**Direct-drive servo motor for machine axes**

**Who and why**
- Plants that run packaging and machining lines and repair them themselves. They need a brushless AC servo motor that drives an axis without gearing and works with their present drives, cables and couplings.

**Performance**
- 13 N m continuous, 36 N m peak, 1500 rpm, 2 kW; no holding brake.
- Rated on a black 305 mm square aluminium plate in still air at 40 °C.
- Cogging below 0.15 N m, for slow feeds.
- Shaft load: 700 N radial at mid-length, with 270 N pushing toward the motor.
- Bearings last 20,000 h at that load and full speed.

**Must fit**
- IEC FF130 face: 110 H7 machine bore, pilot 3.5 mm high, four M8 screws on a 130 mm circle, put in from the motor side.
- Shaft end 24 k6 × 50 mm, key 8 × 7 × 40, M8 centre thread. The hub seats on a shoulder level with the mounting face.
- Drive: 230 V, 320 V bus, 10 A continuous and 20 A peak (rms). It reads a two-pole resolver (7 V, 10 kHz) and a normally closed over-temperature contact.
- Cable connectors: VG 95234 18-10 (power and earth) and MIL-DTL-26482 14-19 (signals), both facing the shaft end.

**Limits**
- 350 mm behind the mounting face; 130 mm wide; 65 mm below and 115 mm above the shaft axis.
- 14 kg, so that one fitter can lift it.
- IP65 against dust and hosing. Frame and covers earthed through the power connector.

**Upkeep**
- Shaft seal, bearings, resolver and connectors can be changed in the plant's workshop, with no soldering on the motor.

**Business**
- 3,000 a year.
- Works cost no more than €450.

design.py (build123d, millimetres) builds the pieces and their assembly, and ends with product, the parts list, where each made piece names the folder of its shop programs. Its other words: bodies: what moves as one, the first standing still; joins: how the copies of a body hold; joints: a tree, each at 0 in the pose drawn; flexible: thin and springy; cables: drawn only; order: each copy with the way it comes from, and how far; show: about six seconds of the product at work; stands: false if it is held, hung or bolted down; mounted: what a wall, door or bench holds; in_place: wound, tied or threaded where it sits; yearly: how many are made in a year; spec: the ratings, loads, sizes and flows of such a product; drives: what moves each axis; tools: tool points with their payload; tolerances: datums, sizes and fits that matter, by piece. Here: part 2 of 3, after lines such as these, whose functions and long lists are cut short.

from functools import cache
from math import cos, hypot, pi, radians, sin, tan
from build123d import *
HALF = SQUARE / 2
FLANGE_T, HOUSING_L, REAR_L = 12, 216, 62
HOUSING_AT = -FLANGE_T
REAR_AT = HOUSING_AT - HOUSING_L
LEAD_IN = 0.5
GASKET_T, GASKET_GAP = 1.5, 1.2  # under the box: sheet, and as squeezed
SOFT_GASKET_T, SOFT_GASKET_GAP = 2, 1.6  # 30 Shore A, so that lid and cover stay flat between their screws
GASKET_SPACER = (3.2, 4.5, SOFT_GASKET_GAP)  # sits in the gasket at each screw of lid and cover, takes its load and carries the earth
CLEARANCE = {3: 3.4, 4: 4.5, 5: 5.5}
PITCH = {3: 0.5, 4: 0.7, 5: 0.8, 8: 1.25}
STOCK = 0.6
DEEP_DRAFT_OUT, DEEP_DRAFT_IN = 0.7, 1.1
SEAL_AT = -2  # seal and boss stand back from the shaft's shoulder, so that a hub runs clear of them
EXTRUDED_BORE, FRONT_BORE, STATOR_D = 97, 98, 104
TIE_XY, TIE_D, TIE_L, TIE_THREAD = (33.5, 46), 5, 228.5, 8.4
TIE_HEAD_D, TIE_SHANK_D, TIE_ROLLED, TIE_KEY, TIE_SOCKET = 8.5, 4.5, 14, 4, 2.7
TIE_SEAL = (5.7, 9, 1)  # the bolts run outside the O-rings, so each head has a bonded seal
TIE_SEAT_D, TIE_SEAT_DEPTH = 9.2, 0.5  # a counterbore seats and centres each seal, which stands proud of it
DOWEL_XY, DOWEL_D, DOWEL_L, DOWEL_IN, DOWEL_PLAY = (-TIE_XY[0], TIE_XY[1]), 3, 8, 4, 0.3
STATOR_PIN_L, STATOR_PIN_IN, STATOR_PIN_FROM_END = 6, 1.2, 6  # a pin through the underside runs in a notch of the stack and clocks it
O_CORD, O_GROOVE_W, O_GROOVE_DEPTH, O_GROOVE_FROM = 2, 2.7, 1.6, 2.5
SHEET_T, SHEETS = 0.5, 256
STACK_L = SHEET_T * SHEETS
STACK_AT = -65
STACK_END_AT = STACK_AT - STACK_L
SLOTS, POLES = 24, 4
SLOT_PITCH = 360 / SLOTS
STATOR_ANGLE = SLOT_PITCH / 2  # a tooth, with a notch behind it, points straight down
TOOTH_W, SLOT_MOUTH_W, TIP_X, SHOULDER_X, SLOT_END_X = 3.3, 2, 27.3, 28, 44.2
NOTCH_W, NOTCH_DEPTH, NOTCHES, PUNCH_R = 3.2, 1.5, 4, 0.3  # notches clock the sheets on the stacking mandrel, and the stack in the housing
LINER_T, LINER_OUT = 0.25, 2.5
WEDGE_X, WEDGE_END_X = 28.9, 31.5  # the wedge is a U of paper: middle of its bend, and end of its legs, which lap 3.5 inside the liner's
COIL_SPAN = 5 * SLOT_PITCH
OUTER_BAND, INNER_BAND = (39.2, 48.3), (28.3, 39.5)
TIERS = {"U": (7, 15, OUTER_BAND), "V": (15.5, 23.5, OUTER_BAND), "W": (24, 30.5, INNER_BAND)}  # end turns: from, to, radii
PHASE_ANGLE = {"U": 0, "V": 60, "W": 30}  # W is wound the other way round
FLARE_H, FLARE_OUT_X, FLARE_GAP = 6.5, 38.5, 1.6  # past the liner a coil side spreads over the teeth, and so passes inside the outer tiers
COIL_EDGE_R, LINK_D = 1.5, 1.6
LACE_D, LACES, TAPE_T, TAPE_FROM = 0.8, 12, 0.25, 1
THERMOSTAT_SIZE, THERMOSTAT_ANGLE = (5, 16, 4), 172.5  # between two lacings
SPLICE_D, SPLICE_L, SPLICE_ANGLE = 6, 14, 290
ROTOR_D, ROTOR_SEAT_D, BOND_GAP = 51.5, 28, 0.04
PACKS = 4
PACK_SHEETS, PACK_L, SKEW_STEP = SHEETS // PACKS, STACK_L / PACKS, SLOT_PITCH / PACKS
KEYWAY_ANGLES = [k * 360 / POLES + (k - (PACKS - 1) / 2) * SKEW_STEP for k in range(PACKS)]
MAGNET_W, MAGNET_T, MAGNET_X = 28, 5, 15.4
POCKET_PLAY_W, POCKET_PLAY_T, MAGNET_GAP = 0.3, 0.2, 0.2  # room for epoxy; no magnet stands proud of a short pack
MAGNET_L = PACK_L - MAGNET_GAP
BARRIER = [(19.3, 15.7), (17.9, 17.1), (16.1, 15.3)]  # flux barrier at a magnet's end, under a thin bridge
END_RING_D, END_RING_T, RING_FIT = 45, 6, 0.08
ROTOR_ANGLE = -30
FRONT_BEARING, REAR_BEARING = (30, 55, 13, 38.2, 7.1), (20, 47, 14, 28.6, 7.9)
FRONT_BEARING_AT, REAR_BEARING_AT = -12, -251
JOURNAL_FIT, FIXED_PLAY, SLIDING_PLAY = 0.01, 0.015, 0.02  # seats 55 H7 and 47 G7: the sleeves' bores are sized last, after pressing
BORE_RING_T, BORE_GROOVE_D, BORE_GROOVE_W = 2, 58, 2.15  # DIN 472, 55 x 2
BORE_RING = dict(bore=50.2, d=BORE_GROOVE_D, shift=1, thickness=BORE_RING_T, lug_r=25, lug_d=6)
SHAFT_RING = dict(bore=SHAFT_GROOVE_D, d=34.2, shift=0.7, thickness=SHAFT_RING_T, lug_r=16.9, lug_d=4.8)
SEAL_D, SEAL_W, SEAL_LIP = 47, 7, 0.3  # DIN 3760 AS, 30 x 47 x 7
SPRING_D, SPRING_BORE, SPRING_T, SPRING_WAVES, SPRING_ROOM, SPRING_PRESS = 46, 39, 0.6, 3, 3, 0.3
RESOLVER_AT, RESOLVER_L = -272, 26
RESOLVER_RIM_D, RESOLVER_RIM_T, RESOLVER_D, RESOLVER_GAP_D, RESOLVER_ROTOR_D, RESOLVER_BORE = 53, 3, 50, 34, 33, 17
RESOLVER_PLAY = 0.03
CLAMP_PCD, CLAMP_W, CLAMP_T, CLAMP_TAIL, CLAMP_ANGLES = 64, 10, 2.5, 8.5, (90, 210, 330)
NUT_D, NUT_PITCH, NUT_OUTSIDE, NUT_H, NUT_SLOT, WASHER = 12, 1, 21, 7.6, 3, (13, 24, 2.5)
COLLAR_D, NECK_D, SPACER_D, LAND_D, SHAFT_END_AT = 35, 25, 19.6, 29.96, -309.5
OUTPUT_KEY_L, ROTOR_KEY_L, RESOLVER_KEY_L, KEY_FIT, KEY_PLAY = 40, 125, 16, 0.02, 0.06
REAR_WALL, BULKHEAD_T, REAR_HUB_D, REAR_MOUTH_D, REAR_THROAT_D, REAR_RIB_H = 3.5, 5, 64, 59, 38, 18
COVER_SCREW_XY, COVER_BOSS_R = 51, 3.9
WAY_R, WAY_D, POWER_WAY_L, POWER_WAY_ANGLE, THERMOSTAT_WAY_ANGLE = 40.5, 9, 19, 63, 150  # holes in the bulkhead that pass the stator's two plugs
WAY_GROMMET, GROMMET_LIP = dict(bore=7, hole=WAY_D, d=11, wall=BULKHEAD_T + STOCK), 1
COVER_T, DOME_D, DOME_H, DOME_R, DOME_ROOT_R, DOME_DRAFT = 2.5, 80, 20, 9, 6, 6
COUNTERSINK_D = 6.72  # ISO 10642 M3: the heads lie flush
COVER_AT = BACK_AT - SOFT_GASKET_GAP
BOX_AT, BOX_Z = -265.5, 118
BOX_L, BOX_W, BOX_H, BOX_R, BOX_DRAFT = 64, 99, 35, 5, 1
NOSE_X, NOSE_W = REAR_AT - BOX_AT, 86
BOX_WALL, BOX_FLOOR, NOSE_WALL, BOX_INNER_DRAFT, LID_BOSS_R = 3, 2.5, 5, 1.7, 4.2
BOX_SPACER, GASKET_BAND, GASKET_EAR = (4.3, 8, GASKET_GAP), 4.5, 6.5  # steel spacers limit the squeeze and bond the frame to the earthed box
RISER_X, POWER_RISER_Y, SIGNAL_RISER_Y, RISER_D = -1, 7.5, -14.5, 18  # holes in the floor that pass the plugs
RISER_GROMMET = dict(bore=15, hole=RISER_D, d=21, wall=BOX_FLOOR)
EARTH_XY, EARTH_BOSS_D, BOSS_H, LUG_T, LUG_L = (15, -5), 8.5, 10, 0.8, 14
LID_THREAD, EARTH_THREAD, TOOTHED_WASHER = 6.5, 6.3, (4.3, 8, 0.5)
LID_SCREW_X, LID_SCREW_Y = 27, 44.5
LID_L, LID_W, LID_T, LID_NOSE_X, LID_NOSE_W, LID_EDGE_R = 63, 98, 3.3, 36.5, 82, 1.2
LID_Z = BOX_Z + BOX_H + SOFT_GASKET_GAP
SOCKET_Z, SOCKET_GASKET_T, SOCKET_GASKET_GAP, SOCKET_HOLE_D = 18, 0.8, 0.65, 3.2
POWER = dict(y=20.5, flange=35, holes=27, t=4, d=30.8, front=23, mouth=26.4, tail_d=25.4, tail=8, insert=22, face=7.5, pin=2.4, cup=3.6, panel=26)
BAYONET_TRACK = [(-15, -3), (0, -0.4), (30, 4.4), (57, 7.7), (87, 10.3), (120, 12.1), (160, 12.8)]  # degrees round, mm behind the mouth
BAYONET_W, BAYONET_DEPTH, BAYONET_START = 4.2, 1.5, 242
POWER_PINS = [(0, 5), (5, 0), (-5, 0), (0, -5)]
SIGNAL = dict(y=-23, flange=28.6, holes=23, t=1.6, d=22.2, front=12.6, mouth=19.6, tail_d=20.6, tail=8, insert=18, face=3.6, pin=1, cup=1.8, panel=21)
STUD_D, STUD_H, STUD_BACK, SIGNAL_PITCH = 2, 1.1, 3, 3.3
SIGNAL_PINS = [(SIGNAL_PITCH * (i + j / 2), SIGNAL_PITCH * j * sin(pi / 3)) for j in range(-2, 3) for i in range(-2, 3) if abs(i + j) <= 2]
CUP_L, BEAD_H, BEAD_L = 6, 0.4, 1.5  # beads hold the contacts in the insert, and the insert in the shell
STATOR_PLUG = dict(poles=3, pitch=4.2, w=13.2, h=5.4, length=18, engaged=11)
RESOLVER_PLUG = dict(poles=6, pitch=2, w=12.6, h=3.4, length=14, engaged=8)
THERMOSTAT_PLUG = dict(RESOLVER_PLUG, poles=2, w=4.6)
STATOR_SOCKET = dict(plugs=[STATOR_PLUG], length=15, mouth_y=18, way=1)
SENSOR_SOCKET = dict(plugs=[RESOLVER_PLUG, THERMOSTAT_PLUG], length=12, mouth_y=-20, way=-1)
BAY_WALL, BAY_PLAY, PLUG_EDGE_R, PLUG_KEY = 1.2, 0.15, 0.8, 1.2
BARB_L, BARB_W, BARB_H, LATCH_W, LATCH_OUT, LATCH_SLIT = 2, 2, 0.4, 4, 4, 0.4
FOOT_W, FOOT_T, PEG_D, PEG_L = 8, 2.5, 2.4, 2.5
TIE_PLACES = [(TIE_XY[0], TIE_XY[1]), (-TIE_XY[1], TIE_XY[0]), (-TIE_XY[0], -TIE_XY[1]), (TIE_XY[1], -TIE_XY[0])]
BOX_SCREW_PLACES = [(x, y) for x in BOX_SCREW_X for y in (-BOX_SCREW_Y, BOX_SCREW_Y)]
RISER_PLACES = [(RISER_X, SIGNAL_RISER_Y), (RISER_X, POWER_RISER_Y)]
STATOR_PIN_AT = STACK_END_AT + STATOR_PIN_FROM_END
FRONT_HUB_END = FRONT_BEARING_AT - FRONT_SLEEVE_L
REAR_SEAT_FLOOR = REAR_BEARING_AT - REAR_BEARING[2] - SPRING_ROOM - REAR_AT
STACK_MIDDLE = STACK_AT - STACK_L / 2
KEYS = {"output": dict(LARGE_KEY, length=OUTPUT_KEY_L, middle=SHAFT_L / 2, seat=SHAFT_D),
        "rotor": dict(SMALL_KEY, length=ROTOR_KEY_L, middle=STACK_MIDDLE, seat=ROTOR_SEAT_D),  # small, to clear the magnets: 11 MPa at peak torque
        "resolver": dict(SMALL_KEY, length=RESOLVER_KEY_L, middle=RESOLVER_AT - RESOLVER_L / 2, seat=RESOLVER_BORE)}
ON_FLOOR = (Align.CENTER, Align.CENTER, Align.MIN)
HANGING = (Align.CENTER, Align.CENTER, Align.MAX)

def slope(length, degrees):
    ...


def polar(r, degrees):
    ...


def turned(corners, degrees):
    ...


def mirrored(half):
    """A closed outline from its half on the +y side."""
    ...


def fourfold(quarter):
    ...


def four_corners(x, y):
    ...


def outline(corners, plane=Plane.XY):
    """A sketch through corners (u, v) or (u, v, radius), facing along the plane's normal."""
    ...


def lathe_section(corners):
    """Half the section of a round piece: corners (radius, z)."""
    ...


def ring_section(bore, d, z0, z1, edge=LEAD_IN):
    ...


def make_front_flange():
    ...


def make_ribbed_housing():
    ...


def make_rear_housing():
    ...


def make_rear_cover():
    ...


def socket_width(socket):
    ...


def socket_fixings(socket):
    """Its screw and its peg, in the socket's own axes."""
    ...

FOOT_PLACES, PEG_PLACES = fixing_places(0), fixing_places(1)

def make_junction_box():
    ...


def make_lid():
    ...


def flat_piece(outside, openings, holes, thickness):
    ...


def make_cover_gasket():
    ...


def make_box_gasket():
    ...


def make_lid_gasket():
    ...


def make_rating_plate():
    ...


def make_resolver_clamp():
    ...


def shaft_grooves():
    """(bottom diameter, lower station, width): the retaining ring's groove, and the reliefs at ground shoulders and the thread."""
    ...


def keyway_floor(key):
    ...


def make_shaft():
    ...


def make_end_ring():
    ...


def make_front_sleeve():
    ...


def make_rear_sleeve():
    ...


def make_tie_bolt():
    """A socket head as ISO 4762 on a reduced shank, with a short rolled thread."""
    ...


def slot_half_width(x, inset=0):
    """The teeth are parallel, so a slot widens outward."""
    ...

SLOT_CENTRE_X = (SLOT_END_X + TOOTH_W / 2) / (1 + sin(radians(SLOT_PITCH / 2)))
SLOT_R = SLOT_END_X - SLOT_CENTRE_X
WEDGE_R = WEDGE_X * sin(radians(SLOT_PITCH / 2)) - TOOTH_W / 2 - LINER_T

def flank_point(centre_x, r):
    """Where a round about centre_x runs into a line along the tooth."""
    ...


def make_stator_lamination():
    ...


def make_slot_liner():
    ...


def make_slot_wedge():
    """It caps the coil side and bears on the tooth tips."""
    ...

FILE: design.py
def bundle(nose_x, near, far, end_x, z):
    """A section through a coil side: straight flanks from near to far, and an arc at each end."""
    with BuildSketch(Plane.XY.offset(z)) as sketch:
        with BuildLine():
            Line(near, far)
            ThreePointArc(far, (end_x, 0), (far[0], -far[1]))
            Line((far[0], -far[1]), (near[0], -near[1]))
            ThreePointArc((near[0], -near[1]), (nose_x, 0), near)
        make_face()
    return sketch.sketch


def bundle_in_slot(z):
    nose_r, end_r = WEDGE_R - LINER_T - 0.1, SLOT_R - LINER_T - 0.02
    return bundle(WEDGE_X - nose_r, flank_point(WEDGE_X, nose_r), flank_point(SLOT_CENTRE_X, end_r), SLOT_CENTRE_X + end_r, z)


def cuff(z, skin):
    """Round liner and wedge, where they stand out of the slot."""
    near = SHOULDER_X - skin / 2
    return bundle(WEDGE_X - WEDGE_R - skin, (near, slot_half_width(near, -skin)), flank_point(SLOT_CENTRE_X, SLOT_R + skin), SLOT_END_X + skin, z)


def flare_half_width(x, skin):
    return slope(x, SLOT_PITCH / 2) - FLARE_GAP / 2 + skin


def flared_bundle(z, skin):
    nose_x, end_x = INNER_BAND[0] - skin, FLARE_OUT_X + skin
    near, far = nose_x + 0.3, end_x - 0.5
    return bundle(nose_x, (near, flare_half_width(near, skin)), (far, flare_half_width(far, skin)), end_x, z)


@cache
def coil_head(phase, skin=0):
    """The end turns of one coil, from liner to liner, or with skin the outside of their tape; z is the height over the stack."""
    low, high, (inner, outer) = TIERS[phase]
    foot = cuff(LINER_OUT + skin, skin) if skin else bundle_in_slot(LINER_OUT)
    flared, root = flared_bundle(FLARE_H + skin, skin), FLARE_OUT_X - 1
    elbow = mirrored([(root, flare_half_width(root, skin) - 0.1), (inner + 1 + skin, flare_half_width(root, skin)), (outer - 0.5 + skin, COIL_EDGE_R + skin)])
    with BuildPart() as leg:
        loft([foot, flared], ruled=True)
        extrude(flared, amount=high - FLARE_H, dir=(0, 0, 1))
        if inner > FLARE_OUT_X:
            extrude(outline(elbow, Plane.XY.offset(low - skin)), amount=high - low + 2 * skin)
        if skin:
            extrude(cuff(TAPE_FROM, skin), amount=LINER_OUT + skin - TAPE_FROM, dir=(0, 0, 1))
    with BuildPart() as head:
        with BuildSketch(Plane.XZ):
            with Locations(((inner + outer) / 2, (low + high) / 2)):
                RectangleRounded(outer - inner + 2 * skin, high - low + 2 * skin, COIL_EDGE_R + skin)
        revolve(axis=Axis.Z, revolution_arc=COIL_SPAN)
        with PolarLocations(0, 2, 0, 2 * COIL_SPAN):
            add(leg.part)
    return head.part


def coil_link(phase):
    """The wire from one coil to the next; z is the height over the stack."""
    low, high, (inner, outer) = TIERS[phase]
    with BuildPart() as link:
        with BuildSketch(Plane.XZ):
            with Locations(((inner + outer) / 2, (low + high) / 2)):
                Circle(LINK_D / 2)
        revolve(axis=Axis.Z, revolution_arc=SLOT_PITCH)
    return link.part


def make_phase_winding(phase):
    """Four coils in series, wound left and right in turn; the first goes out in the slot on +x. The origin is the middle of the stack."""
    head, link = (Pos(0, 0, STACK_L / 2) * part for part in (coil_head(phase), coil_link(phase)))
    with BuildPart() as side:
        extrude(bundle_in_slot(0), amount=STACK_L / 2 + LINER_OUT, both=True)
    with BuildPart() as coil:
        with PolarLocations(0, 2, 0, 2 * COIL_SPAN):
            add(side.part)
        add([head, head.mirror(Plane.XY)])
    with BuildPart() as winding:
        with PolarLocations(0, POLES):
            add(coil.part)
        with PolarLocations(0, POLES - 1, COIL_SPAN, 360 - 360 / POLES):
            add(link.mirror(Plane.XY))
    return winding.part


def make_head_tape(phase):
    """Wraps a coil's end turns and laps both liners, so that two layers lie wherever phases cross, and one toward the frame."""
    with BuildPart() as paper:
        extrude(cuff(0, 0), amount=LINER_OUT, dir=(0, 0, 1))
    with BuildPart() as tape:
        add(coil_head(phase, TAPE_T))
        add(coil_head(phase), mode=Mode.SUBTRACT)
        with PolarLocations(0, 2, 0, 2 * COIL_SPAN):
            add(paper.part, mode=Mode.SUBTRACT)
        with PolarLocations(0, 2, -SLOT_PITCH, 2 * (COIL_SPAN + SLOT_PITCH)):
            add(coil_link(phase), mode=Mode.SUBTRACT)
    return tape.part


def make_lacing():
    """One hitch round all three tiers; z is the height over the stack."""
    inner, middle, outer = INNER_BAND[0] - TAPE_T, INNER_BAND[1] + TAPE_T, OUTER_BAND[1] + TAPE_T
    low, step, high = TIERS["U"][0] - TAPE_T, TIERS["V"][1] + TAPE_T, TIERS["W"][1] + TAPE_T
    with BuildPart() as lacing:
        with BuildLine(Plane.XZ) as path:
            Polyline((inner, low), (outer, low), (outer, step), (middle, high), (inner, high), close=True)
        loop = path.wire().offset_2d(LACE_D / 2 + 0.02)
        with BuildSketch(Plane(loop @ 0, z_dir=loop % 0)):
            Circle(LACE_D / 2)
        sweep(path=loop)
    return lacing.part


def make_thermostat():
    with BuildPart() as thermostat:
        Box(*THERMOSTAT_SIZE, align=ON_FLOOR)
        fillet(thermostat.edges().filter_by(Axis.Y), 0.8)
    return thermostat.part


def make_star_splice():
    with BuildPart() as splice:
        Cylinder(SPLICE_D / 2, SPLICE_L, rotation=(90, 0, 0))
        fillet(splice.edges().filter_by(GeomType.CIRCLE).sort_by(Axis.Y)[0], 2)
    return splice.part


# ---- Rotor: the keyways lie between the poles

def pocket_corners():
    inner, outer, side = MAGNET_X - POCKET_PLAY_T / 2, MAGNET_X + MAGNET_T + POCKET_PLAY_T / 2, (MAGNET_W + POCKET_PLAY_W) / 2
    return mirrored([(x, y, PUNCH_R) for x, y in [(outer, side), *BARRIER, (BARRIER[-1][0], side), (inner, side)]])


def hub_keyway_corners(key):
    side = (key["w"] + KEY_PLAY) / 2
    return mirrored([(key["seat"] / 2 + key["in_hub"], side, PUNCH_R), (key["seat"] / 2 - 3, side, PUNCH_R)])


POLE_ANGLES = [(k + 0.5) * 360 / POLES for k in range(POLES)]


def make_rotor_lamination():
    with BuildPart() as lamination:
        with BuildSketch():
            Circle(ROTOR_D / 2)
            Circle(ROTOR_SEAT_D / 2, mode=Mode.SUBTRACT)
            add([outline(turned(hub_keyway_corners(KEYS["rotor"]), a)) for a in KEYWAY_ANGLES], mode=Mode.SUBTRACT)
            add([outline(turned(pocket_corners(), a)) for a in POLE_ANGLES], mode=Mode.SUBTRACT)
        extrude(amount=SHEET_T)
    return lamination.part


# ---- Bought parts

def make_magnet():
    with BuildPart() as magnet:
        Box(MAGNET_T, MAGNET_W, MAGNET_L, align=(Align.MIN, Align.CENTER, Align.MIN))
        chamfer(magnet.edges().filter_by(Axis.Z), PUNCH_R)
    return magnet.part


def make_key(size):
    with BuildPart() as key:
        with BuildSketch(Plane.YZ):
            SlotOverall(size["length"] + KEY_FIT, size["w"] + KEY_FIT, rotation=90)
        extrude(amount=size["h"])
        chamfer(key.edges().group_by(Axis.X)[0] + key.edges().group_by(Axis.X)[-1], PUNCH_R)
    return key.part


def ball_track(bore, d, width, ball):
    """The ring of balls, as one body."""
    with BuildPart() as track:
        with Locations((0, 0, width / 2)):
            Torus((bore + d) / 4, ball / 2)
    return track.part


def make_inner_ring(bore, d, width, shoulder, ball):
    with BuildPart() as ring:
        revolve(ring_section(bore, shoulder, 0, width, 0.3), Axis.Z)
        add(ball_track(bore, d, width, ball + 0.04), mode=Mode.SUBTRACT)
    return ring.part


def make_outer_ring(bore, d, width, shoulder, ball):
    """With its balls and shields."""
    with BuildPart() as ring:
        revolve(ring_section(shoulder + 0.2, d, 0, width, 0.3), Axis.Z)
        with Locations((0, 0, 0), (0, 0, width)):
            Cylinder((d - shoulder / 4) / 2, 0.6, mode=Mode.SUBTRACT)
        add(ball_track(bore, d, width, ball))
    return ring.part


def make_retaining_ring(bore, d, shift, thickness, lug_r, lug_d):
    """DIN 471 or 472, as it sits: the free edge is off centre by shift, and the two lugs lie on lug_r."""
    outside = lug_r > d / 2 - 1
    lug_angle = (lug_d / 2 + 1) / lug_r * 180 / pi
    with BuildPart() as ring:
        with BuildSketch():
            with Locations((-shift if outside else 0, 0)):
                Circle(d / 2)
            with Locations((0 if outside else shift, 0)):
                Circle(bore / 2, mode=Mode.SUBTRACT)
            with Locations(polar(lug_r, lug_angle), polar(lug_r, -lug_angle)):
                Circle(lug_d / 2)
                Circle(1, mode=Mode.SUBTRACT)
            with Locations((d / 2, 0)):
                Rectangle(d / 2, 2.4, mode=Mode.SUBTRACT)
        extrude(amount=thickness)
    return ring.part


def make_shaft_seal():
    """The lip points inward, to the bearing, with grease between it and the dust lip; z = 0 is its back."""
    lip, rim = LAND_D / 2 - SEAL_LIP, SEAL_D / 2 + 0.1
    with BuildPart() as seal:
        revolve(lathe_section([(LAND_D / 2, -0.6), (lip + 1.2, 0), (rim - 0.5, 0), (rim, -0.5), (rim, 0.8 - SEAL_W), (rim - 0.5, -SEAL_W), (rim - 1.8, -SEAL_W), (rim - 1.8, -1.6),
                               (lip + 2, -1.6), (lip + 2.6, -6), (lip + 1, -6), (lip, -5), (lip + 0.8, -2.5)]), Axis.Z)
    return seal.part


def make_wave_spring():
    """Pressed 1.5 from its free height, it pushes the rear bearing forward with 120 N."""
    rise, count = (SPRING_ROOM + SPRING_PRESS - SPRING_T) / 2, 12 * SPRING_WAVES
    rims = [Edge.make_spline([Vector(*polar(d / 2, 360 * k / count), rise * (1 - cos(2 * pi * SPRING_WAVES * k / count))) for k in range(count)], periodic=True) for d in (SPRING_BORE, SPRING_D)]
    with BuildPart() as spring:
        add(Solid.extrude(Face.make_surface_from_curves(*rims), (0, 0, SPRING_T)))
    return spring.part


def make_o_ring(bore):
    with BuildPart() as ring:
        Torus((bore + O_CORD) / 2, O_CORD / 2)
    return ring.part


def make_resolver_stator():
    rim, body, gap, rim_t = (RESOLVER_RIM_D - RESOLVER_PLAY) / 2, RESOLVER_D / 2, RESOLVER_GAP_D / 2, RESOLVER_RIM_T
    with BuildPart() as stator:
        revolve(lathe_section([(gap, 0), (rim - LEAD_IN, 0), (rim, -LEAD_IN), (rim, -rim_t), (body, -rim_t), (body, 1 - RESOLVER_L), (body - 1, -RESOLVER_L), (gap, -RESOLVER_L)]), Axis.Z)
    return stator.part


def make_resolver_rotor():
    with BuildPart() as rotor:
        revolve(ring_section(RESOLVER_BORE, RESOLVER_ROTOR_D, -RESOLVER_L, 0, 0.3), Axis.Z)
        extrude(outline(hub_keyway_corners(KEYS["resolver"])), amount=-RESOLVER_L, mode=Mode.SUBTRACT)
    return rotor.part


def make_socket_shell(socket):
    """z = 0 is the back of the flange."""
    r, tail, mouth, insert = (socket[k] / 2 for k in ("d", "tail_d", "mouth", "insert"))
    front = socket["front"]
    with BuildPart() as shell:
        with BuildSketch():
            RectangleRounded(socket["flange"], socket["flange"], (socket["flange"] - socket["holes"]) / 2)
            Circle(insert, mode=Mode.SUBTRACT)
            with GridLocations(socket["holes"], socket["holes"], 2, 2):
                Circle(SOCKET_HOLE_D / 2, mode=Mode.SUBTRACT)
        extrude(amount=socket["t"])
        revolve(lathe_section([(insert, -socket["tail"]), (tail - LEAD_IN, -socket["tail"]), (tail, LEAD_IN - socket["tail"]), (tail, 0), (r, 0), (r, front - 0.3), (r - 0.3, front),
                               (mouth, front), (mouth, socket["face"]), (insert, socket["face"])]), Axis.Z)
        Cylinder(insert + BEAD_H, BEAD_L, align=ON_FLOOR, mode=Mode.SUBTRACT)
        if socket is POWER:
            # three helical bayonet grooves
            track = []
            for angle, back in BAYONET_TRACK:
                x0, x1, z = r - BAYONET_DEPTH, r + 1, front - back
                track.append(Rot(0, 0, -angle) * lathe_section([(x0, z - BAYONET_W / 2), (x1, z - BAYONET_W / 2), (x1, z + BAYONET_W / 2), (x0, z + BAYONET_W / 2)]))
            groove = loft(track, mode=Mode.PRIVATE)
            with PolarLocations(0, 3, BAYONET_START):
                add(groove, mode=Mode.SUBTRACT)
        else:
            # three bayonet studs
            with Locations(*[Pos(*polar(r, a), front - STUD_BACK) * Rot(0, 0, a) * Rot(0, 90, 0) for a in (0, 120, 240)]):
                Cylinder(STUD_D / 2, 2 * STUD_H)
    return shell.part


def make_socket_insert(socket, pins):
    with BuildPart() as insert:
        with BuildSketch(Plane.XY.offset(-socket["tail"])):
            Circle(socket["insert"] / 2)
        extrude(amount=socket["tail"] + socket["face"])
        Cylinder(socket["insert"] / 2 + BEAD_H, BEAD_L, align=ON_FLOOR)
        with Locations(*pins):
            Hole(socket["pin"] / 2)
            Cylinder(socket["pin"] / 2 + BEAD_H, BEAD_L, align=HANGING, mode=Mode.SUBTRACT)
    return insert.part


def make_contact(socket):
    """A pin with its solder cup."""
    pin, cup, tail, tip = socket["pin"] / 2, socket["cup"] / 2, -socket["tail"], socket["front"] - 2
    with BuildPart() as contact:
        revolve(lathe_section([(0, tail - CUP_L), (cup, tail - CUP_L), (cup, tail), (pin, tail), (pin, tip, 0.8 * pin), (0, tip)]), Axis.Z)
        Cylinder(pin + BEAD_H, BEAD_L, align=HANGING)
    return contact.part


def make_socket_gasket(socket):
    half, screw = socket["flange"] / 2, socket["holes"] / 2
    holes = [(0, 0, socket["panel"]), *[(x, y, SOCKET_HOLE_D) for x, y in four_corners(screw, screw)]]
    return flat_piece(fourfold([(half, half, half - screw)]), [], holes, SOCKET_GASKET_T)


def make_earth_lug():
    """Ring terminal for M4; its barrel lies along +x."""
    with BuildPart() as lug:
        with BuildSketch():
            Circle(4)
            Rectangle(LUG_L, 3, align=(Align.MIN, Align.CENTER))
            Circle(2.15, mode=Mode.SUBTRACT)
        extrude(amount=LUG_T)
        with Locations((LUG_L - 3.5, 0, 2)):
            Cylinder(1.9, 7, rotation=(0, 90, 0))
    return lug.part


def shank_corners(d, length):
    return [(d / 2, 0), (d / 2, 0.12 * d - length), (0.38 * d, -length), (0, -length)]


def make_cap_screw(d, length):
    head, key = {3: (5.5, 2.5), 4: (7, 3)}[d]
    with BuildPart() as screw:
        revolve(lathe_section([(0, d), (0.45 * head, d), (head / 2, 0.9 * d), (head / 2, 0), *shank_corners(d, length)]), Axis.Z)
        with BuildSketch(Plane.XY.offset(d)):
            RegularPolygon(key / 2, 6, major_radius=False)
        extrude(amount=-0.55 * d, mode=Mode.SUBTRACT)
    return screw.part


def make_pan_screw(d, length):
    head, height = {3: (5.6, 2.4), 4: (8, 3.1)}[d]
    with BuildPart() as screw:
        revolve(lathe_section([(0, height), (head / 2, height, 0.55 * height), (head / 2, 0), *shank_corners(d, length)]), Axis.Z)
        with BuildSketch(Plane.XY.offset(height)):
            Rectangle(d, d / 5)
            Rectangle(d / 5, d)
        extrude(amount=-0.55 * height, mode=Mode.SUBTRACT)
    return screw.part


def make_button_screw(d, length):
    head, crown, height, key = {3: (5.7, 2.6, 1.65, 2)}[d]
    with BuildPart() as screw:
        revolve(lathe_section([(0, height), (crown / 2, height), (head / 2, 0.7 * height, 0.6 * height), (head / 2, 0), *shank_corners(d, length)]), Axis.Z)
        with BuildSketch(Plane.XY.offset(height)):
            RegularPolygon(key / 2, 6, major_radius=False)
        extrude(amount=-0.65 * height, mode=Mode.SUBTRACT)
    return screw.part


def make_countersunk_screw(d, length):
    head = COUNTERSINK_D / 2
    with BuildPart() as screw:
        revolve(lathe_section([(0, 0), (head, 0), (d / 2, d / 2 - head), *shank_corners(d, length)[1:]]), Axis.Z)
        with BuildSketch():
            RegularPolygon(d / 3, 6, major_radius=False)
        extrude(amount=-0.4 * d, mode=Mode.SUBTRACT)
    return screw.part


def make_nut():
    """Slotted shaft nut; the nylon ring that locks it lies at z = 0."""
    with BuildPart() as nut:
        Cylinder(NUT_OUTSIDE / 2, NUT_H, align=ON_FLOOR)
        chamfer(nut.edges().filter_by(GeomType.CIRCLE), LEAD_IN)
        Hole(NUT_D / 2)
        with PolarLocations(NUT_OUTSIDE / 2, 4):
            Box(NUT_SLOT, NUT_SLOT, NUT_H, align=ON_FLOOR, mode=Mode.SUBTRACT)
    return nut.part


def make_toothed_washer():
    """As the screw leaves it, pressed flat."""
    bore, d, thickness = TOOTHED_WASHER
    with BuildPart() as washer:
        with BuildSketch():
            Circle(d / 2)
            Circle(bore / 2, mode=Mode.SUBTRACT)
            with PolarLocations(d / 2, 8):
                Rectangle(d / 4, d / 8, mode=Mode.SUBTRACT)
        extrude(amount=thickness)
    return washer.part


def make_grommet(bore, hole, d, wall, straight=0):
    """Its groove takes the wall, from z = 0 upward; an oblong one has straight sides along y."""
    low, high = -GROMMET_LIP, wall + GROMMET_LIP
    section = lathe_section([(bore / 2, low, 0.5), (d / 2, low, 0.8), (d / 2, 0), (hole / 2, 0), (hole / 2, wall), (d / 2, wall), (d / 2, high, 0.8), (bore / 2, high, 0.5)])
    with BuildPart() as half:
        revolve(Pos(0, straight / 2) * section, Axis((0, straight / 2, 0), (0, 0, 1)), 180)
        if straight:
            extrude(section, amount=straight / 2, both=True)
    with BuildPart() as grommet:
        with PolarLocations(0, 2):
            add(half.part)
    return grommet.part


def make_plug(plug):
    """It goes in along +x, and x = 0 is the socket's mouth."""
    with BuildPart() as body:
        with Locations((plug["engaged"], 0, 0)):
            Box(plug["length"], plug["w"], plug["h"], align=(Align.MAX, Align.CENTER, Align.MIN))
        fillet(body.edges().filter_by(Axis.X), PLUG_EDGE_R)
        chamfer(body.edges().group_by(Axis.X)[-1], 0.4)
        with Locations((0, plug["w"] / 2, 0)):
            Box(2 * plug["length"], 2 * PLUG_KEY, 2 * PLUG_KEY, mode=Mode.SUBTRACT)
        barb = [(-BARB_L, plug["h"]), (0, plug["h"]), (0.4 - BARB_L, plug["h"] + BAY_PLAY + BARB_H), (-BARB_L, plug["h"] + BAY_PLAY + BARB_H)]
        extrude(outline(barb, Plane.XZ), amount=BARB_W / 2, both=True)
    return body.part


def bays(socket):
    """Each plug, with the y of its middle in the socket's own axes."""
    edge, places = BAY_WALL - socket_width(socket) / 2, []
    for plug in socket["plugs"]:
        places.append((plug, edge + BAY_PLAY + plug["w"] / 2))
        edge += plug["w"] + 2 * BAY_PLAY + BAY_WALL
    return places


def make_plug_socket(socket):
    """A keyed bay and a latch for each plug, on a foot with a screw hole and a peg; x = 0 is its mouth."""
    bay_h, (screw, peg) = socket["plugs"][0]["h"] + 2 * BAY_PLAY, socket_fixings(socket)
    roof, along = BAY_WALL + bay_h, (Align.MIN, Align.CENTER, Align.MIN)
    with BuildPart() as body:
        Box(socket["length"], socket_width(socket), roof + BAY_WALL, align=along)
        for plug, y in bays(socket):
            half, rib = plug["w"] / 2 + BAY_PLAY, PLUG_KEY
            bay = [(y - half, BAY_WALL), (y + half - rib, BAY_WALL), (y + half - rib, BAY_WALL + rib), (y + half, BAY_WALL + rib), (y + half, roof), (y - half, roof)]
            extrude(outline(bay, Plane.YZ), amount=plug["engaged"], mode=Mode.SUBTRACT)
            with Locations((0, y, roof)):
                Box(plug["engaged"], LATCH_W + 2 * LATCH_SLIT, BAY_WALL, align=along, mode=Mode.SUBTRACT)
            with Locations((-LATCH_OUT, y, roof)):
                Box(LATCH_OUT + plug["engaged"], LATCH_W, BAY_WALL, align=along)
            with Locations((-BARB_L - 0.1, y, roof)):
                Box(BARB_L + 0.2, BARB_W + 2 * BAY_PLAY, BAY_WALL, align=along, mode=Mode.SUBTRACT)
        with Locations(screw):
            Box(FOOT_W, FOOT_W, FOOT_T, align=ON_FLOOR)
            Hole(CLEARANCE[3] / 2)
        with Locations(peg):
            Cylinder(PEG_D / 2, PEG_L, align=HANGING)
    return body.part


def make_washer(bore, d, thickness):
    with BuildPart() as washer:
        Cylinder(d / 2, thickness, align=ON_FLOOR)
        Hole(bore / 2)
    return washer.part


def make_dowel(length):
    r = (DOWEL_D + JOURNAL_FIT) / 2  # m6
    with BuildPart() as dowel:
        Cylinder(r, length, align=ON_FLOOR)
        chamfer(dowel.edges().filter_by(GeomType.CIRCLE), 0.3)
    return dowel.part


# ---- Places

AXIS = Pos(0, 0, HALF) * Location(Plane.YZ)
BACKWARD = Rot(0, 180, 0)
BOX = Pos(BOX_AT, 0, BOX_Z)
SQUEEZE = (GASKET_T - GASKET_GAP) / 2
SOFT_SQUEEZE = (SOFT_GASKET_T - SOFT_GASKET_GAP) / 2
TIE_AT = REAR_AT - BULKHEAD_T + TIE_SEAT_DEPTH - TIE_SEAL[2]
CLAMP_AT = RESOLVER_AT - RESOLVER_RIM_T
NUT_AT = RESOLVER_AT - RESOLVER_L - WASHER[2]
O_RING_FROM = O_GROOVE_FROM + O_GROOVE_W / 2
BAND_R = sum(OUTER_BAND) / 2
EARTH_LUG = BOX * Pos(*EARTH_XY, BOSS_H) * Rot(0, 0, 90)
LACE_ANGLES = [SLOT_PITCH / 2 + k * 360 / LACES for k in range(LACES)]


def at(station, angle=0, r=0):
    return AXIS * Rot(0, 0, angle) * Pos(r, 0, station)


def on_stator(station, angle=0, r=0):
    return at(station, STATOR_ANGLE + angle, r)


def on_both_ends(angle, span=0):
    """On the front of the stack, and turned over on its back."""
    return [on_stator(STACK_AT, angle), on_stator(STACK_END_AT, angle + span) * Rot(180, 0, 0)]


def coil_ends(phase):
    return [place for k in range(POLES) for place in on_both_ends(PHASE_ANGLE[phase] + k * 360 / POLES, COIL_SPAN)]


def on_rotor(station, angle=0, r=0):
    return at(station, ROTOR_ANGLE + angle, r)


def in_keyway(key):
    return on_rotor(key["middle"], 0, keyway_floor(key))


def on_nose(socket, out=SOCKET_GASKET_GAP):
    return BOX * Pos(NOSE_X + out, socket["y"], SOCKET_Z) * Location(Plane.YZ)


def on_bosses(socket):
    return BOX * Pos(RISER_X, socket["mouth_y"], BOSS_H) * Rot(0, 0, 90 * socket["way"])


def in_bay(socket, k=0):
    return on_bosses(socket) * Pos(0, bays(socket)[k][1], BAY_WALL + BAY_PLAY)


STEP_H = TIERS["V"][1] + TAPE_T  # the ledge on V's end turns, outside W's
THERMOSTAT = on_stator(STACK_END_AT - STEP_H, THERMOSTAT_ANGLE, BAND_R - 0.4) * BACKWARD
SPLICE = on_stator(STACK_END_AT - STEP_H - SPLICE_D / 2, SPLICE_ANGLE, BAND_R - 0.6)


# ---- Leads

POWER_LEAD_D, STAR_LEAD_D, SIGNAL_LEAD_D = 2.4, 1.6, 1.1  # 1.5 mm2 PTFE, sleeved winding wire, 0.25 mm2 PTFE
BEND_FACTOR = 3.3
PHASE_LEADS = [("V", "red", 59.5, 42.3, 1), ("W", "white", 56, 39, 0), ("U", "brown", 52.5, 42.5, 2)]  # by pole: phase, colour, angle and radius where it leaves the winding, power contact
SENSOR_COLOURS = ("red", "black", "yellow", "blue", "orange", "white", "grey", "grey")  # by pole: reference, sine, cosine, thermostat
SENSOR_PINS = (15, 18, 14, 17, 13, 16, 12, 7)


def spot(place, x=0, y=0, z=0):
    return (place * Pos(x, y, z)).position


def over_stack(height, angle, r):
    """A point by the rear end turns."""
    return spot(on_stator(STACK_END_AT - height, angle, r))


def lead(d, colour, corners):
    """A wire along these corners, each of them rounded."""
    through = [(corners[0], corners[1] - corners[0])]
    for before, corner, after in zip(corners, corners[1:], corners[2:]):
        u, v = (corner - before).normalized(), (after - corner).normalized()
        leg = max(slope(BEND_FACTOR * d, u.get_angle(v) / 2), 1)
        through += [(corner - u * leg, u), (corner + v * leg, v)]
    through.append((corners[-1], corners[-1] - corners[-2]))
    return {"d": d, "finish": f"{colour} plastic", "through": [["frame", [round(c, 2) for c in p], [round(c, 3) for c in way.normalized()]] for p, way in through]}


def poles(socket):
    """For each pole: where its lead enters the plug, and where its pigtail leaves the socket."""
    return [[spot(in_bay(socket, k), x, (n - (plug["poles"] - 1) / 2) * plug["pitch"], plug["h"] / 2) for x in (plug["engaged"] - plug["length"], socket["length"])]
            for k, plug in enumerate(socket["plugs"]) for n in range(plug["poles"])]


def cup(socket, pin):
    return spot(on_nose(socket), *pin, -socket["tail"] - CUP_L)


def phase_lead(k):
    """Through the bulkhead, round a slack loop in the rear housing, and up the riser into the stator's plug."""
    phase, colour, angle, r, _ = PHASE_LEADS[k]
    start, entry = over_stack(TIERS[phase][1] - 0.5, angle, r), poles(STATOR_SOCKET)[k][0]
    rise_y = POWER_RISER_Y - 4.6
    loop = [Vector(REAR_AT - 11, start.Y, start.Z), Vector(entry.X, 30 + 5 * k, HALF + 39 - 2 * k), Vector(entry.X, rise_y, HALF + 43)]
    return lead(POWER_LEAD_D, colour, [start, *loop, Vector(entry.X, rise_y, entry.Z), entry])


def power_pigtail(k):
    """From the socket, over in a loop that lets the receptacle be drawn out, to a solder cup."""
    _, colour, _, _, pin = PHASE_LEADS[k]
    start, end = poles(STATOR_SOCKET)[k][1], cup(POWER, POWER_PINS[pin])
    turn_y, high = start.Y + 9.5, start.Z + 17
    return lead(POWER_LEAD_D, colour, [start, Vector(start.X, turn_y, start.Z), Vector(start.X, turn_y, high), Vector(start.X, end.Y, high), end - Vector(4, 0, 0), end])


def earth_lead():
    start, end = spot(EARTH_LUG, LUG_L, 0, 2), cup(POWER, POWER_PINS[3])
    return lead(POWER_LEAD_D, "green", [start, Vector(start.X, end.Y, end.Z), end])


def star_lead(start, turn, across, up):
    """From the last coil along the ledge, under the lacing, into the splice. start: height, angle, radius; turn: the angle at which it joins the ledge."""
    level, r = STEP_H + SPLICE_D / 2 + up, BAND_R - 1.2 + across
    arc = [over_stack(level, a, r) for a in range(turn, SPLICE_ANGLE + 15, -12)]
    return lead(STAR_LEAD_D, "white", [over_stack(*start), *arc, spot(SPLICE, across, SPLICE_L / 2, -up)])


def to_sensor_plug(k):
    """From the riser's foot up through the box's floor, and into a plug."""
    entry, x, y = poles(SENSOR_SOCKET)[k][0], BOX_AT + RISER_X + 1.4 * (k - 3.5), SIGNAL_RISER_Y + 4.5
    return [Vector(x, y, HALF + 46), Vector(x, y, BOX_Z + BOX_FLOOR + 2), Vector(entry.X, y, entry.Z), entry]


def resolver_lead(k):
    angle, station = 128 + 4 * k, RESOLVER_AT - 10
    return lead(SIGNAL_LEAD_D, SENSOR_COLOURS[k], [spot(at(station, angle, RESOLVER_D / 2)), spot(at(station, angle, 46)), *to_sensor_plug(k)])

def thermostat_lead(k, side):
    start = [spot(THERMOSTAT, side + 0.5, -THERMOSTAT_SIZE[1] / 2 - out, THERMOSTAT_SIZE[2] / 2) for out in (0, 2)]
    way, rest = spot(at(REAR_AT, THERMOSTAT_WAY_ANGLE, WAY_R + 1.2 - side)), to_sensor_plug(k)
    return lead(SIGNAL_LEAD_D, SENSOR_COLOURS[k], [*start, Vector(start[0].X, way.Y, way.Z), Vector(rest[0].X, way.Y, way.Z), *rest])


def sensor_pigtail(k):
    start, end = poles(SENSOR_SOCKET)[k][1], cup(SIGNAL, SIGNAL_PINS[SENSOR_PINS[k]])
    turn_y, run_y, high = start.Y - 9, end.Y - 3, BOX_Z + 24 - 0.2 * k
    return lead(SIGNAL_LEAD_D, SENSOR_COLOURS[k], [start, Vector(start.X, turn_y, start.Z), Vector(start.X, turn_y, high), Vector(start.X, run_y, high),
                                                   Vector(end.X - 11, run_y, high), end - Vector(3, 0, 0), end])


if __name__ == "__main__":
    stator_lamination, rotor_lamination, magnet = make_stator_lamination(), make_rotor_lamination(), make_magnet()
    liner, wedge, lacing = make_slot_liner(), make_slot_wedge(), make_lacing()
    tape = {phase: make_head_tape(phase) for phase in TIERS}
    end_ring, clamp, dowel = make_end_ring(), make_resolver_clamp(), make_dowel(DOWEL_L)
    power_contact, signal_contact = make_contact(POWER), make_contact(SIGNAL)
    tie_bolt, box_screw, cover_screw = make_tie_bolt(), make_cap_screw(4, 10), make_countersunk_screw(3, 10)
    m3x8, power_screw, signal_screw, lid_screw = make_cap_screw(3, 8), make_button_screw(3, 10), make_button_screw(3, 8), make_pan_screw(3, 10)
    riser_grommet, toothed_washer = make_grommet(**RISER_GROMMET), make_toothed_washer()
    tie_seal, box_spacer, gasket_spacer = make_washer(*TIE_SEAL), make_washer(*BOX_SPACER), make_washer(*GASKET_SPACER)
    assembly = Compound(children=[
        at(0) * make_front_flange(),  # Front flange-1
        at(HOUSING_AT) * make_ribbed_housing(),  # Ribbed housing-1
        at(REAR_AT) * make_rear_housing(),  # Rear housing-1
        at(COVER_AT) * BACKWARD * make_rear_cover(),  # Rear cover-1
        at(COVER_AT - SOFT_SQUEEZE) * make_cover_gasket(),  # Cover gasket-1
        *[at(COVER_AT) * Pos(x, y) * gasket_spacer for x, y in four_corners(COVER_SCREW_XY, COVER_SCREW_XY)],  # Cover spacer
        *[at(COVER_AT - COVER_T) * Pos(x, y) * BACKWARD * cover_screw for x, y in four_corners(COVER_SCREW_XY, COVER_SCREW_XY)],  # Cover screw
        *[at(TIE_AT) * Pos(x, y) * BACKWARD * tie_bolt for x, y in TIE_PLACES],  # Tie bolt
        *[at(TIE_AT) * Pos(x, y) * tie_seal for x, y in TIE_PLACES],  # Tie bolt seal
        *[at(z) * Pos(DOWEL_XY) * dowel for z in (HOUSING_AT + DOWEL_IN - DOWEL_L, REAR_AT - DOWEL_IN)],  # Dowel
        at(HOUSING_AT - O_RING_FROM) * make_o_ring(FRONT_BORE - 2 * O_CORD),  # Front O-ring-1
        at(REAR_AT + O_RING_FROM) * make_o_ring(STATOR_D - 2 * O_CORD),  # Rear O-ring-1
        at(REAR_AT - REAR_L / 2, 0, HALF - slope(REAR_L / 2 + STOCK, DEEP_DRAFT_OUT)) * Rot(0, 90 + DEEP_DRAFT_OUT, 0) * make_rating_plate(),  # Rating plate-1
        at(STATOR_PIN_AT, -90, STATOR_D / 2 - STATOR_PIN_IN) * Rot(0, 90, 0) * make_dowel(STATOR_PIN_L),  # Stator pin-1
        *[on_stator(STACK_AT - (k + 1) * SHEET_T) * stator_lamination for k in range(SHEETS)],  # Stator lamination
        *[on_stator(STACK_MIDDLE, k * SLOT_PITCH) * liner for k in range(SLOTS)],  # Slot liner
        *[on_stator(STACK_MIDDLE, k * SLOT_PITCH) * wedge for k in range(SLOTS)],  # Slot wedge
        on_stator(STACK_MIDDLE, PHASE_ANGLE["U"]) * make_phase_winding("U"),  # Winding U-1
        on_stator(STACK_MIDDLE, PHASE_ANGLE["V"]) * make_phase_winding("V"),  # Winding V-1
        on_stator(STACK_MIDDLE, PHASE_ANGLE["W"]) * make_phase_winding("W"),  # Winding W-1
        *[place * tape["U"] for place in coil_ends("U")],  # Head tape U
        *[place * tape["V"] for place in coil_ends("V")],  # Head tape V
        *[place * tape["W"] for place in coil_ends("W")],  # Head tape W
        *[place * lacing for a in LACE_ANGLES for place in on_both_ends(a)],  # Lacing
        THERMOSTAT * make_thermostat(),  # Thermostat-1
        SPLICE * make_star_splice(),  # Star splice-1
        on_rotor(0) * make_shaft(),  # Shaft-1
        *[on_rotor(STACK_AT - (k + 1) * SHEET_T, -KEYWAY_ANGLES[k // PACK_SHEETS]) * rotor_lamination for k in range(SHEETS)],  # Rotor lamination
        *[on_rotor(STACK_AT - (k + 1) * PACK_L + MAGNET_GAP / 2, a - KEYWAY_ANGLES[k], MAGNET_X) * magnet for k in range(PACKS) for a in POLE_ANGLES],  # Magnet
        *[on_rotor(z) * end_ring for z in (STACK_AT, STACK_END_AT - END_RING_T)],  # End ring
        in_keyway(KEYS["output"]) * make_key(KEYS["output"]),  # Output key-1
        in_keyway(KEYS["rotor"]) * make_key(KEYS["rotor"]),  # Rotor key-1
        in_keyway(KEYS["resolver"]) * make_key(KEYS["resolver"]),  # Resolver key-1
        at(FRONT_HUB_END) * make_front_sleeve(),  # Front sleeve-1
        at(FRONT_BEARING_AT - FRONT_BEARING[2]) * make_outer_ring(*FRONT_BEARING),  # Front bearing outer ring-1
        on_rotor(FRONT_BEARING_AT - FRONT_BEARING[2]) * make_inner_ring(*FRONT_BEARING),  # Front bearing inner ring-1
        at(FRONT_BEARING_AT - FRONT_BEARING[2] - BORE_RING_T, 90) * make_retaining_ring(**BORE_RING),  # Bore retaining ring-1
        on_rotor(FRONT_BEARING_AT) * make_retaining_ring(**SHAFT_RING),  # Shaft retaining ring-1
        at(SEAL_AT) * make_shaft_seal(),  # Shaft seal-1
        at(REAR_AT + REAR_SEAT_FLOOR) * make_rear_sleeve(),  # Rear sleeve-1
        at(REAR_BEARING_AT - REAR_BEARING[2]) * make_outer_ring(*REAR_BEARING),  # Rear bearing outer ring-1
        on_rotor(REAR_BEARING_AT - REAR_BEARING[2]) * make_inner_ring(*REAR_BEARING),  # Rear bearing inner ring-1
        at(REAR_AT + REAR_SEAT_FLOOR - SPRING_PRESS / 2) * make_wave_spring(),  # Wave spring-1
        at(RESOLVER_AT) * make_resolver_stator(),  # Resolver stator-1
        on_rotor(RESOLVER_AT) * make_resolver_rotor(),  # Resolver rotor-1
        on_rotor(NUT_AT) * make_washer(*WASHER),  # Resolver washer-1
        on_rotor(NUT_AT - NUT_H) * make_nut(),  # Resolver nut-1
        *[at(CLAMP_AT - CLAMP_T, a, CLAMP_PCD / 2) * clamp for a in CLAMP_ANGLES],  # Resolver clamp
        *[at(CLAMP_AT - CLAMP_T, a, CLAMP_PCD / 2) * BACKWARD * m3x8 for a in CLAMP_ANGLES],  # Clamp screw
        at(REAR_AT - BULKHEAD_T, THERMOSTAT_WAY_ANGLE, WAY_R) * make_grommet(**WAY_GROMMET),  # Bulkhead grommet-1
        at(REAR_AT - BULKHEAD_T, POWER_WAY_ANGLE, WAY_R) * make_grommet(**WAY_GROMMET, straight=POWER_WAY_L - WAY_D),  # Oblong grommet-1
        *[BOX * Pos(x, y) * riser_grommet for x, y in RISER_PLACES],  # Box grommet
        BOX * Pos(0, 0, -GASKET_GAP - SQUEEZE) * make_box_gasket(),  # Box gasket-1
        BOX * make_junction_box(),  # Junction box-1
        *[BOX * Pos(x, y, -GASKET_GAP) * box_spacer for x, y in BOX_SCREW_PLACES],  # Box spacer
        *[BOX * Pos(x, y, BOX_FLOOR) * toothed_washer for x, y in BOX_SCREW_PLACES],  # Box washer
        *[BOX * Pos(x, y, BOX_FLOOR + TOOTHED_WASHER[2]) * box_screw for x, y in BOX_SCREW_PLACES],  # Box screw
        EARTH_LUG * make_earth_lug(),  # Earth lug-1
        EARTH_LUG * Pos(0, 0, LUG_T) * toothed_washer,  # Earth washer-1
        EARTH_LUG * Pos(0, 0, LUG_T + TOOTHED_WASHER[2]) * make_pan_screw(4, 6),  # Earth screw-1
        on_bosses(STATOR_SOCKET) * make_plug_socket(STATOR_SOCKET),  # Stator socket-1
        on_bosses(SENSOR_SOCKET) * make_plug_socket(SENSOR_SOCKET),  # Sensor socket-1
        *[BOX * Pos(x, y, BOSS_H + FOOT_T) * m3x8 for x, y in FOOT_PLACES],  # Socket screw
        in_bay(STATOR_SOCKET) * make_plug(STATOR_PLUG),  # Stator plug-1
        in_bay(SENSOR_SOCKET, 0) * make_plug(RESOLVER_PLUG),  # Resolver plug-1
        in_bay(SENSOR_SOCKET, 1) * make_plug(THERMOSTAT_PLUG),  # Thermostat plug-1
        on_nose(POWER, (SOCKET_GASKET_GAP - SOCKET_GASKET_T) / 2) * make_socket_gasket(POWER),  # Power gasket-1
        on_nose(POWER) * make_socket_shell(POWER),  # Power receptacle-1
        on_nose(POWER) * make_socket_insert(POWER, POWER_PINS),  # Power insert-1
        *[on_nose(POWER) * Pos(pin) * power_contact for pin in POWER_PINS],  # Power contact
        *[on_nose(POWER) * Pos(x, y, POWER["t"]) * power_screw for x, y in four_corners(POWER["holes"] / 2, POWER["holes"] / 2)],  # Power screw
        on_nose(SIGNAL, (SOCKET_GASKET_GAP - SOCKET_GASKET_T) / 2) * make_socket_gasket(SIGNAL),  # Signal gasket-1
        on_nose(SIGNAL) * make_socket_shell(SIGNAL),  # Signal receptacle-1
        on_nose(SIGNAL) * make_socket_insert(SIGNAL, SIGNAL_PINS),  # Signal insert-1
        *[on_nose(SIGNAL) * Pos(pin) * signal_contact for pin in SIGNAL_PINS],  # Signal contact
        *[on_nose(SIGNAL) * Pos(x, y, SIGNAL["t"]) * signal_screw for x, y in four_corners(SIGNAL["holes"] / 2, SIGNAL["holes"] / 2)],  # Signal screw
        BOX * Pos(0, 0, BOX_H - SOFT_SQUEEZE) * make_lid_gasket(),  # Lid gasket-1
        *[BOX * Pos(x, y, BOX_H) * gasket_spacer for x, y in four_corners(LID_SCREW_X, LID_SCREW_Y)],  # Lid spacer
        Pos(BOX_AT, 0, LID_Z) * make_lid(),  # Lid-1
        *[Pos(BOX_AT + x, y, LID_Z + LID_T) * lid_screw for x, y in four_corners(LID_SCREW_X, LID_SCREW_Y)],  # Lid screw
    ])


def copies(name, count):
    return [f"{name}-{k + 1}" for k in range(count)]


def put(names, way, travel):
    return {"put": [names] if isinstance(names, str) else names, "from": way, "travel": travel}


def band(d, z, size):
    """A round face about the piece's axis, held to this band about its size as drawn."""
    return {"at": [*polar(d / 2, 45), z], "size": size}


def slot_phase(k):
    return next(p for p, a in PHASE_ANGLE.items() if (k * SLOT_PITCH - a) % (360 / POLES) in (0, COIL_SPAN))


def tape_under(angle, rear):
    """The copy of V's tape at that angle."""
    return f"Head tape V-{2 * int((angle - PHASE_ANGLE['V']) % 360 * POLES / 360) + 1 + rear}"


def rotor_pack(k):
    """Stacked and bonded on a mandrel, with its magnets."""
    sheets = ROTOR_SHEETS[k * PACK_SHEETS:(k + 1) * PACK_SHEETS]
    return {"group": f"pack {k + 1}", "steps": [{"put": sheets[:1]}, *[put(sheet, BACK, 5) for sheet in sheets[1:]], put(MAGNETS[k * POLES:(k + 1) * POLES], BACK, PACK_L + 3)]}


def wind(phase):
    """The coils are wound in place and then wedged, and the heads are then formed and taped."""
    wedges = [f"Slot wedge-{k + 1}" for k in range(SLOTS) if slot_phase(k) == phase]
    return [{"put": [f"Winding {phase}-1"], "in_place": "wound"}, put(wedges, BACK, STACK_L + 40), {"put": copies(f"Head tape {phase}", 2 * POLES), "in_place": "wound"}]


FRONT, BACK, UP = [1, 0, 0], [-1, 0, 0], [0, 0, 1]
KEY_WAY = [0, *polar(1, ROTOR_ANGLE)]
PAINT = "#2b1f1a paint"
STATOR_SHEETS, ROTOR_SHEETS, MAGNETS = copies("Stator lamination", SHEETS), copies("Rotor lamination", SHEETS), copies("Magnet", POLES * PACKS)
POWER_UNIT = ["Power receptacle-1", "Power insert-1", *copies("Power contact", len(POWER_PINS))]
SIGNAL_UNIT = ["Signal receptacle-1", "Signal insert-1", *copies("Signal contact", len(SIGNAL_PINS))]
POWER_NAME = "bayonet receptacle VG95234 A 18-10 PN, 4 pins, 500 V 22 A"
SIGNAL_NAME = "bayonet receptacle MIL-DTL-26482 PT02E 14-19P, 19 pins, 7.5 A"
RESOLVER_NAME = "frameless brushless resolver, size 21, two poles, 7 V 10 kHz"
WIRE = {"bought": "enamelled copper winding wire 0.8 mm, grade 2, class 200", "material": "copper", "finish": "copper"}
TAPE = {"bought": "glass-cloth insulating tape, class H, half-lapped to 0.25 mm", "material": "fabric", "finish": "white fabric", "grams": 1}
FRONT_BALL_BEARING = {"bought": "deep-groove ball bearing 6006-2Z C3, 30 x 55 x 13, grease for 150 C", "material": "bearing steel 100Cr6", "finish": "steel"}
REAR_BALL_BEARING = {"bought": "deep-groove ball bearing 6204-2Z C3, 20 x 47 x 14, grease for 150 C", "material": "bearing steel 100Cr6", "finish": "steel"}
SPACER = {"bought": "round spacer for M3, 3.2 x 4.5 x 1.6", "material": "stainless steel 304", "finish": "steel"}
CONNECTOR = {"material": "PA6-GF30 V0", "finish": "white plastic"}
LOCK_WASHER = {"bought": "toothed lock washer DIN 6797 A 4.3", "material": "spring steel", "finish": "zinc steel"}
RATED_NM, PEAK_NM, RPM = 13, 36, 1500

product = {
    "name": "Brushless AC servo motor, 115 mm frame, 13 N m, 1500 rpm",
    "yearly": 3000,
    "pieces": {
        "Front flange": {"folder": "front_flange", "material": "aluminium A380", "finish": PAINT,
                         "threads": [{"male": False, "d": TIE_D, "pitch": PITCH[TIE_D], "from": [x, y, -FLANGE_T], "to": [x, y, TIE_THREAD - FLANGE_T]} for x, y in TIE_PLACES]},
        "Ribbed housing": {"folder": "ribbed_housing", "material": "aluminium 6061-T6", "finish": PAINT},
        "Rear housing": {"folder": "rear_housing", "material": "aluminium A380", "finish": PAINT},
        "Rear cover": {"folder": "rear_cover", "material": "aluminium 3003-H14", "finish": "#dba444 anodised aluminium"},
        "Junction box": {"folder": "junction_box", "material": "aluminium A380", "finish": PAINT},
        "Lid": {"folder": "lid", "material": "aluminium A380", "finish": PAINT},
        "Cover gasket": {"folder": "cover_gasket", "material": "silicone", "finish": "black rubber"},
        "Box gasket": {"folder": "box_gasket", "material": "silicone", "finish": "black rubber"},
        "Lid gasket": {"folder": "lid_gasket", "material": "silicone", "finish": "black rubber"},
        "Rating plate": {"folder": "rating_plate", "material": "aluminium 5052-H32", "finish": "aluminium"},
        "Shaft": {"folder": "shaft", "material": "alloy steel 42CrMo4", "finish": "#d2a05c oiled steel",
                  "threads": [{"male": True, "d": NUT_D, "pitch": NUT_PITCH, "from": [0, 0, SHAFT_END_AT], "to": [0, 0, shaft_grooves()[-1][1]]}]},
        "Stator lamination": {"folder": "stator_lamination", "material": "electrical steel M400-50A", "finish": "steel"},
        "Rotor lamination": {"folder": "rotor_lamination", "material": "electrical steel M400-50A", "finish": "steel"},
        "End ring": {"folder": "end_ring", "material": "aluminium 6061-T6", "finish": "aluminium"},
        "Front sleeve": {"folder": "front_sleeve", "material": "steel C45", "finish": "steel"},
        "Rear sleeve": {"folder": "rear_sleeve", "material": "steel C45", "finish": "steel"},
        "Resolver clamp": {"folder": "resolver_clamp", "material": "structural steel S355", "finish": "zinc steel"},
        "Tie bolt": {"folder": "tie_bolt", "material": "bolt steel 23MnB4", "finish": "blackened steel",
                     "threads": [{"male": True, "d": TIE_D, "pitch": PITCH[TIE_D], "from": [0, 0, -TIE_L], "to": [0, 0, TIE_ROLLED - TIE_L]}]},
        "Slot liner": {"folder": "slot_liner", "material": "aramid paper", "finish": "#e8dfc0 card"},
        "Slot wedge": {"folder": "slot_wedge", "material": "aramid paper", "finish": "#e8dfc0 card", "flexible": True},
        "Winding U": {**WIRE, "grams": 590},
        "Winding V": {**WIRE, "grams": 650},
        "Winding W": {**WIRE, "grams": 615},
        "Head tape U": TAPE,
        "Head tape V": TAPE,
        "Head tape W": TAPE,
        "Lacing": {"bought": "glass-fibre lacing cord 0.8 mm", "material": "fabric", "finish": "white fabric", "grams": 0.05},
        "Thermostat": {"bought": "winding thermostat, normally closed, 165 C, 250 V 2.5 A", "finish": "white plastic", "grams": 2},
        "Star splice": {"bought": "insulated closed-end crimp splice 2.5 to 4 mm2, 600 V, class H, 180 C", "finish": "white plastic", "grams": 1},
        "Magnet": {"bought": "NdFeB block magnet N38UH 31.8 x 28 x 5, nickel plated", "finish": "nickel", "grams": 33.4},
        "Output key": {"bought": "parallel key DIN 6885 A 8 x 7 x 40", "material": "steel C45", "finish": "steel"},
        "Rotor key": {"bought": "key steel DIN 6880 5 x 5 x 125, ends rounded", "material": "steel C45", "finish": "steel"},
        "Resolver key": {"bought": "parallel key DIN 6885 A 5 x 5 x 16", "material": "steel C45", "finish": "steel"},
        "Front bearing outer ring": {**FRONT_BALL_BEARING, "grams": 82},
        "Front bearing inner ring": {**FRONT_BALL_BEARING, "grams": 38},
        "Rear bearing outer ring": {**REAR_BALL_BEARING, "grams": 80},
        "Rear bearing inner ring": {**REAR_BALL_BEARING, "grams": 30},
        "Bore retaining ring": {"bought": "circlip DIN 472 55 x 2", "material": "spring steel", "finish": "blackened steel", "flexible": True},
        "Shaft retaining ring": {"bought": "circlip DIN 471 30 x 1.5", "material": "spring steel", "finish": "blackened steel", "flexible": True},
        "Wave spring": {"bought": "bearing preload wave spring 46 x 39 x 0.6, free height 4.5, 120 N at 3 mm", "material": "spring steel", "finish": "blackened steel", "flexible": True},
        "Shaft seal": {"bought": "radial shaft seal DIN 3760 AS 30 x 47 x 7 FKM, greased between its lips", "material": "rubber FKM", "finish": "black rubber", "grams": 12},
        "Front O-ring": {"bought": "ORING 94x2", "material": "rubber FKM"},
        "Rear O-ring": {"bought": "ORING 100x2", "material": "rubber FKM"},
        "Tie bolt seal": {"bought": "bonded sealing washer M5, 5.7 x 9 x 1, steel ring with FKM lip", "material": "steel DC01", "finish": "zinc steel"},
        "Resolver stator": {"bought": RESOLVER_NAME, "finish": "steel", "grams": 170},
        "Resolver rotor": {"bought": RESOLVER_NAME, "finish": "steel", "grams": 90},
        "Resolver washer": {"bought": "ISO7089 M12"},
        "Resolver nut": {"bought": "self-locking shaft nut GUK 12 x 1, lock nut with nylon insert", "material": "steel C45", "finish": "zinc steel",
                         "threads": [{"male": False, "d": NUT_D, "pitch": NUT_PITCH, "from": [0, 0, 0], "to": [0, 0, NUT_H]}]},
        "Bulkhead grommet": {"bought": "rubber grommet, bore 7, for a 9 mm hole", "material": "rubber FKM", "finish": "black rubber"},
        "Oblong grommet": {"bought": "oblong rubber grommet, opening 7 x 17, for a 9 x 19 slot", "material": "rubber FKM", "finish": "black rubber"},
        "Box grommet": {"bought": "rubber grommet, bore 15, for an 18 mm hole", "material": "rubber FKM", "finish": "black rubber"},
        "Stator plug": {**CONNECTOR, "bought": "keyed crimp plug, 3 poles at 4.2 mm, 600 V 20 A, 125 C", "grams": 2.5},
        "Stator socket": {**CONNECTOR, "bought": "keyed latching crimp socket with bushed foot, 3 poles at 4.2 mm, 600 V 20 A, 125 C", "grams": 3},
        "Resolver plug": {**CONNECTOR, "bought": "keyed crimp plug, 6 poles at 2 mm, 100 V 2 A, 125 C", "grams": 1},
        "Thermostat plug": {**CONNECTOR, "bought": "keyed crimp plug, 2 poles at 2 mm, 100 V 2 A, 125 C", "grams": 0.4},
        "Sensor socket": {**CONNECTOR, "bought": "keyed latching crimp socket with bushed foot, 6 + 2 poles at 2 mm, 100 V 2 A, 125 C", "grams": 2},
        "Power receptacle": {"bought": POWER_NAME, "material": "aluminium 6061-T6", "finish": "#8c8a6e plated aluminium", "grams": 19},
        "Power insert": {"bought": POWER_NAME, "finish": "black plastic", "grams": 7},
        "Power contact": {"bought": POWER_NAME, "material": "brass C360", "finish": "silver", "grams": 1.5},
        "Power gasket": {"bought": "receptacle flange gasket, shell size 18", "material": "silicone", "finish": "black rubber"},
        "Signal receptacle": {"bought": SIGNAL_NAME, "material": "aluminium 6061-T6", "finish": "#aaa67e plated aluminium", "grams": 7},
        "Signal insert": {"bought": SIGNAL_NAME, "finish": "black plastic", "grams": 3},
        "Signal contact": {"bought": SIGNAL_NAME, "material": "brass C360", "finish": "gold", "grams": 0.25},
        "Signal gasket": {"bought": "receptacle flange gasket, shell size 14", "material": "silicone", "finish": "black rubber"},
        "Earth lug": {"bought": "crimp ring terminal M4, 1.5 mm2", "material": "copper", "finish": "tin", "grams": 1},
        "Earth washer": LOCK_WASHER,
        "Box washer": LOCK_WASHER,
        "Box spacer": {"bought": "spacer washer 4.3 x 8 x 1.2", "material": "steel DC01", "finish": "zinc steel"},
        "Lid spacer": SPACER,
        "Cover spacer": SPACER,
        "Dowel": {"bought": "ISO2338 3x8"},
        "Stator pin": {"bought": "ISO2338 3x6", "finish": PAINT},
        # all screws go in with threadlocker, which also seals the receptacles' screw holes and the stator's pin; it is not among the joins
        "Cover screw": {"bought": "ISO10642 M3x10", "finish": "#dba444 zinc steel"},
        "Box screw": {"bought": "ISO4762 M4x10"},
        "Earth screw": {"bought": "ISO7045 M4x6"},
        "Clamp screw": {"bought": "ISO4762 M3x8"},
        "Socket screw": {"bought": "ISO4762 M3x8"},
        # low heads leave the cable plugs' coupling nuts 17.3 and 9.3 mm of barrel
        "Power screw": {"bought": "ISO7380 M3x10", "finish": PAINT},
        "Signal screw": {"bought": "ISO7380 M3x8", "finish": PAINT},
        "Lid screw": {"bought": "ISO7045 M3x10", "finish": PAINT},
    },
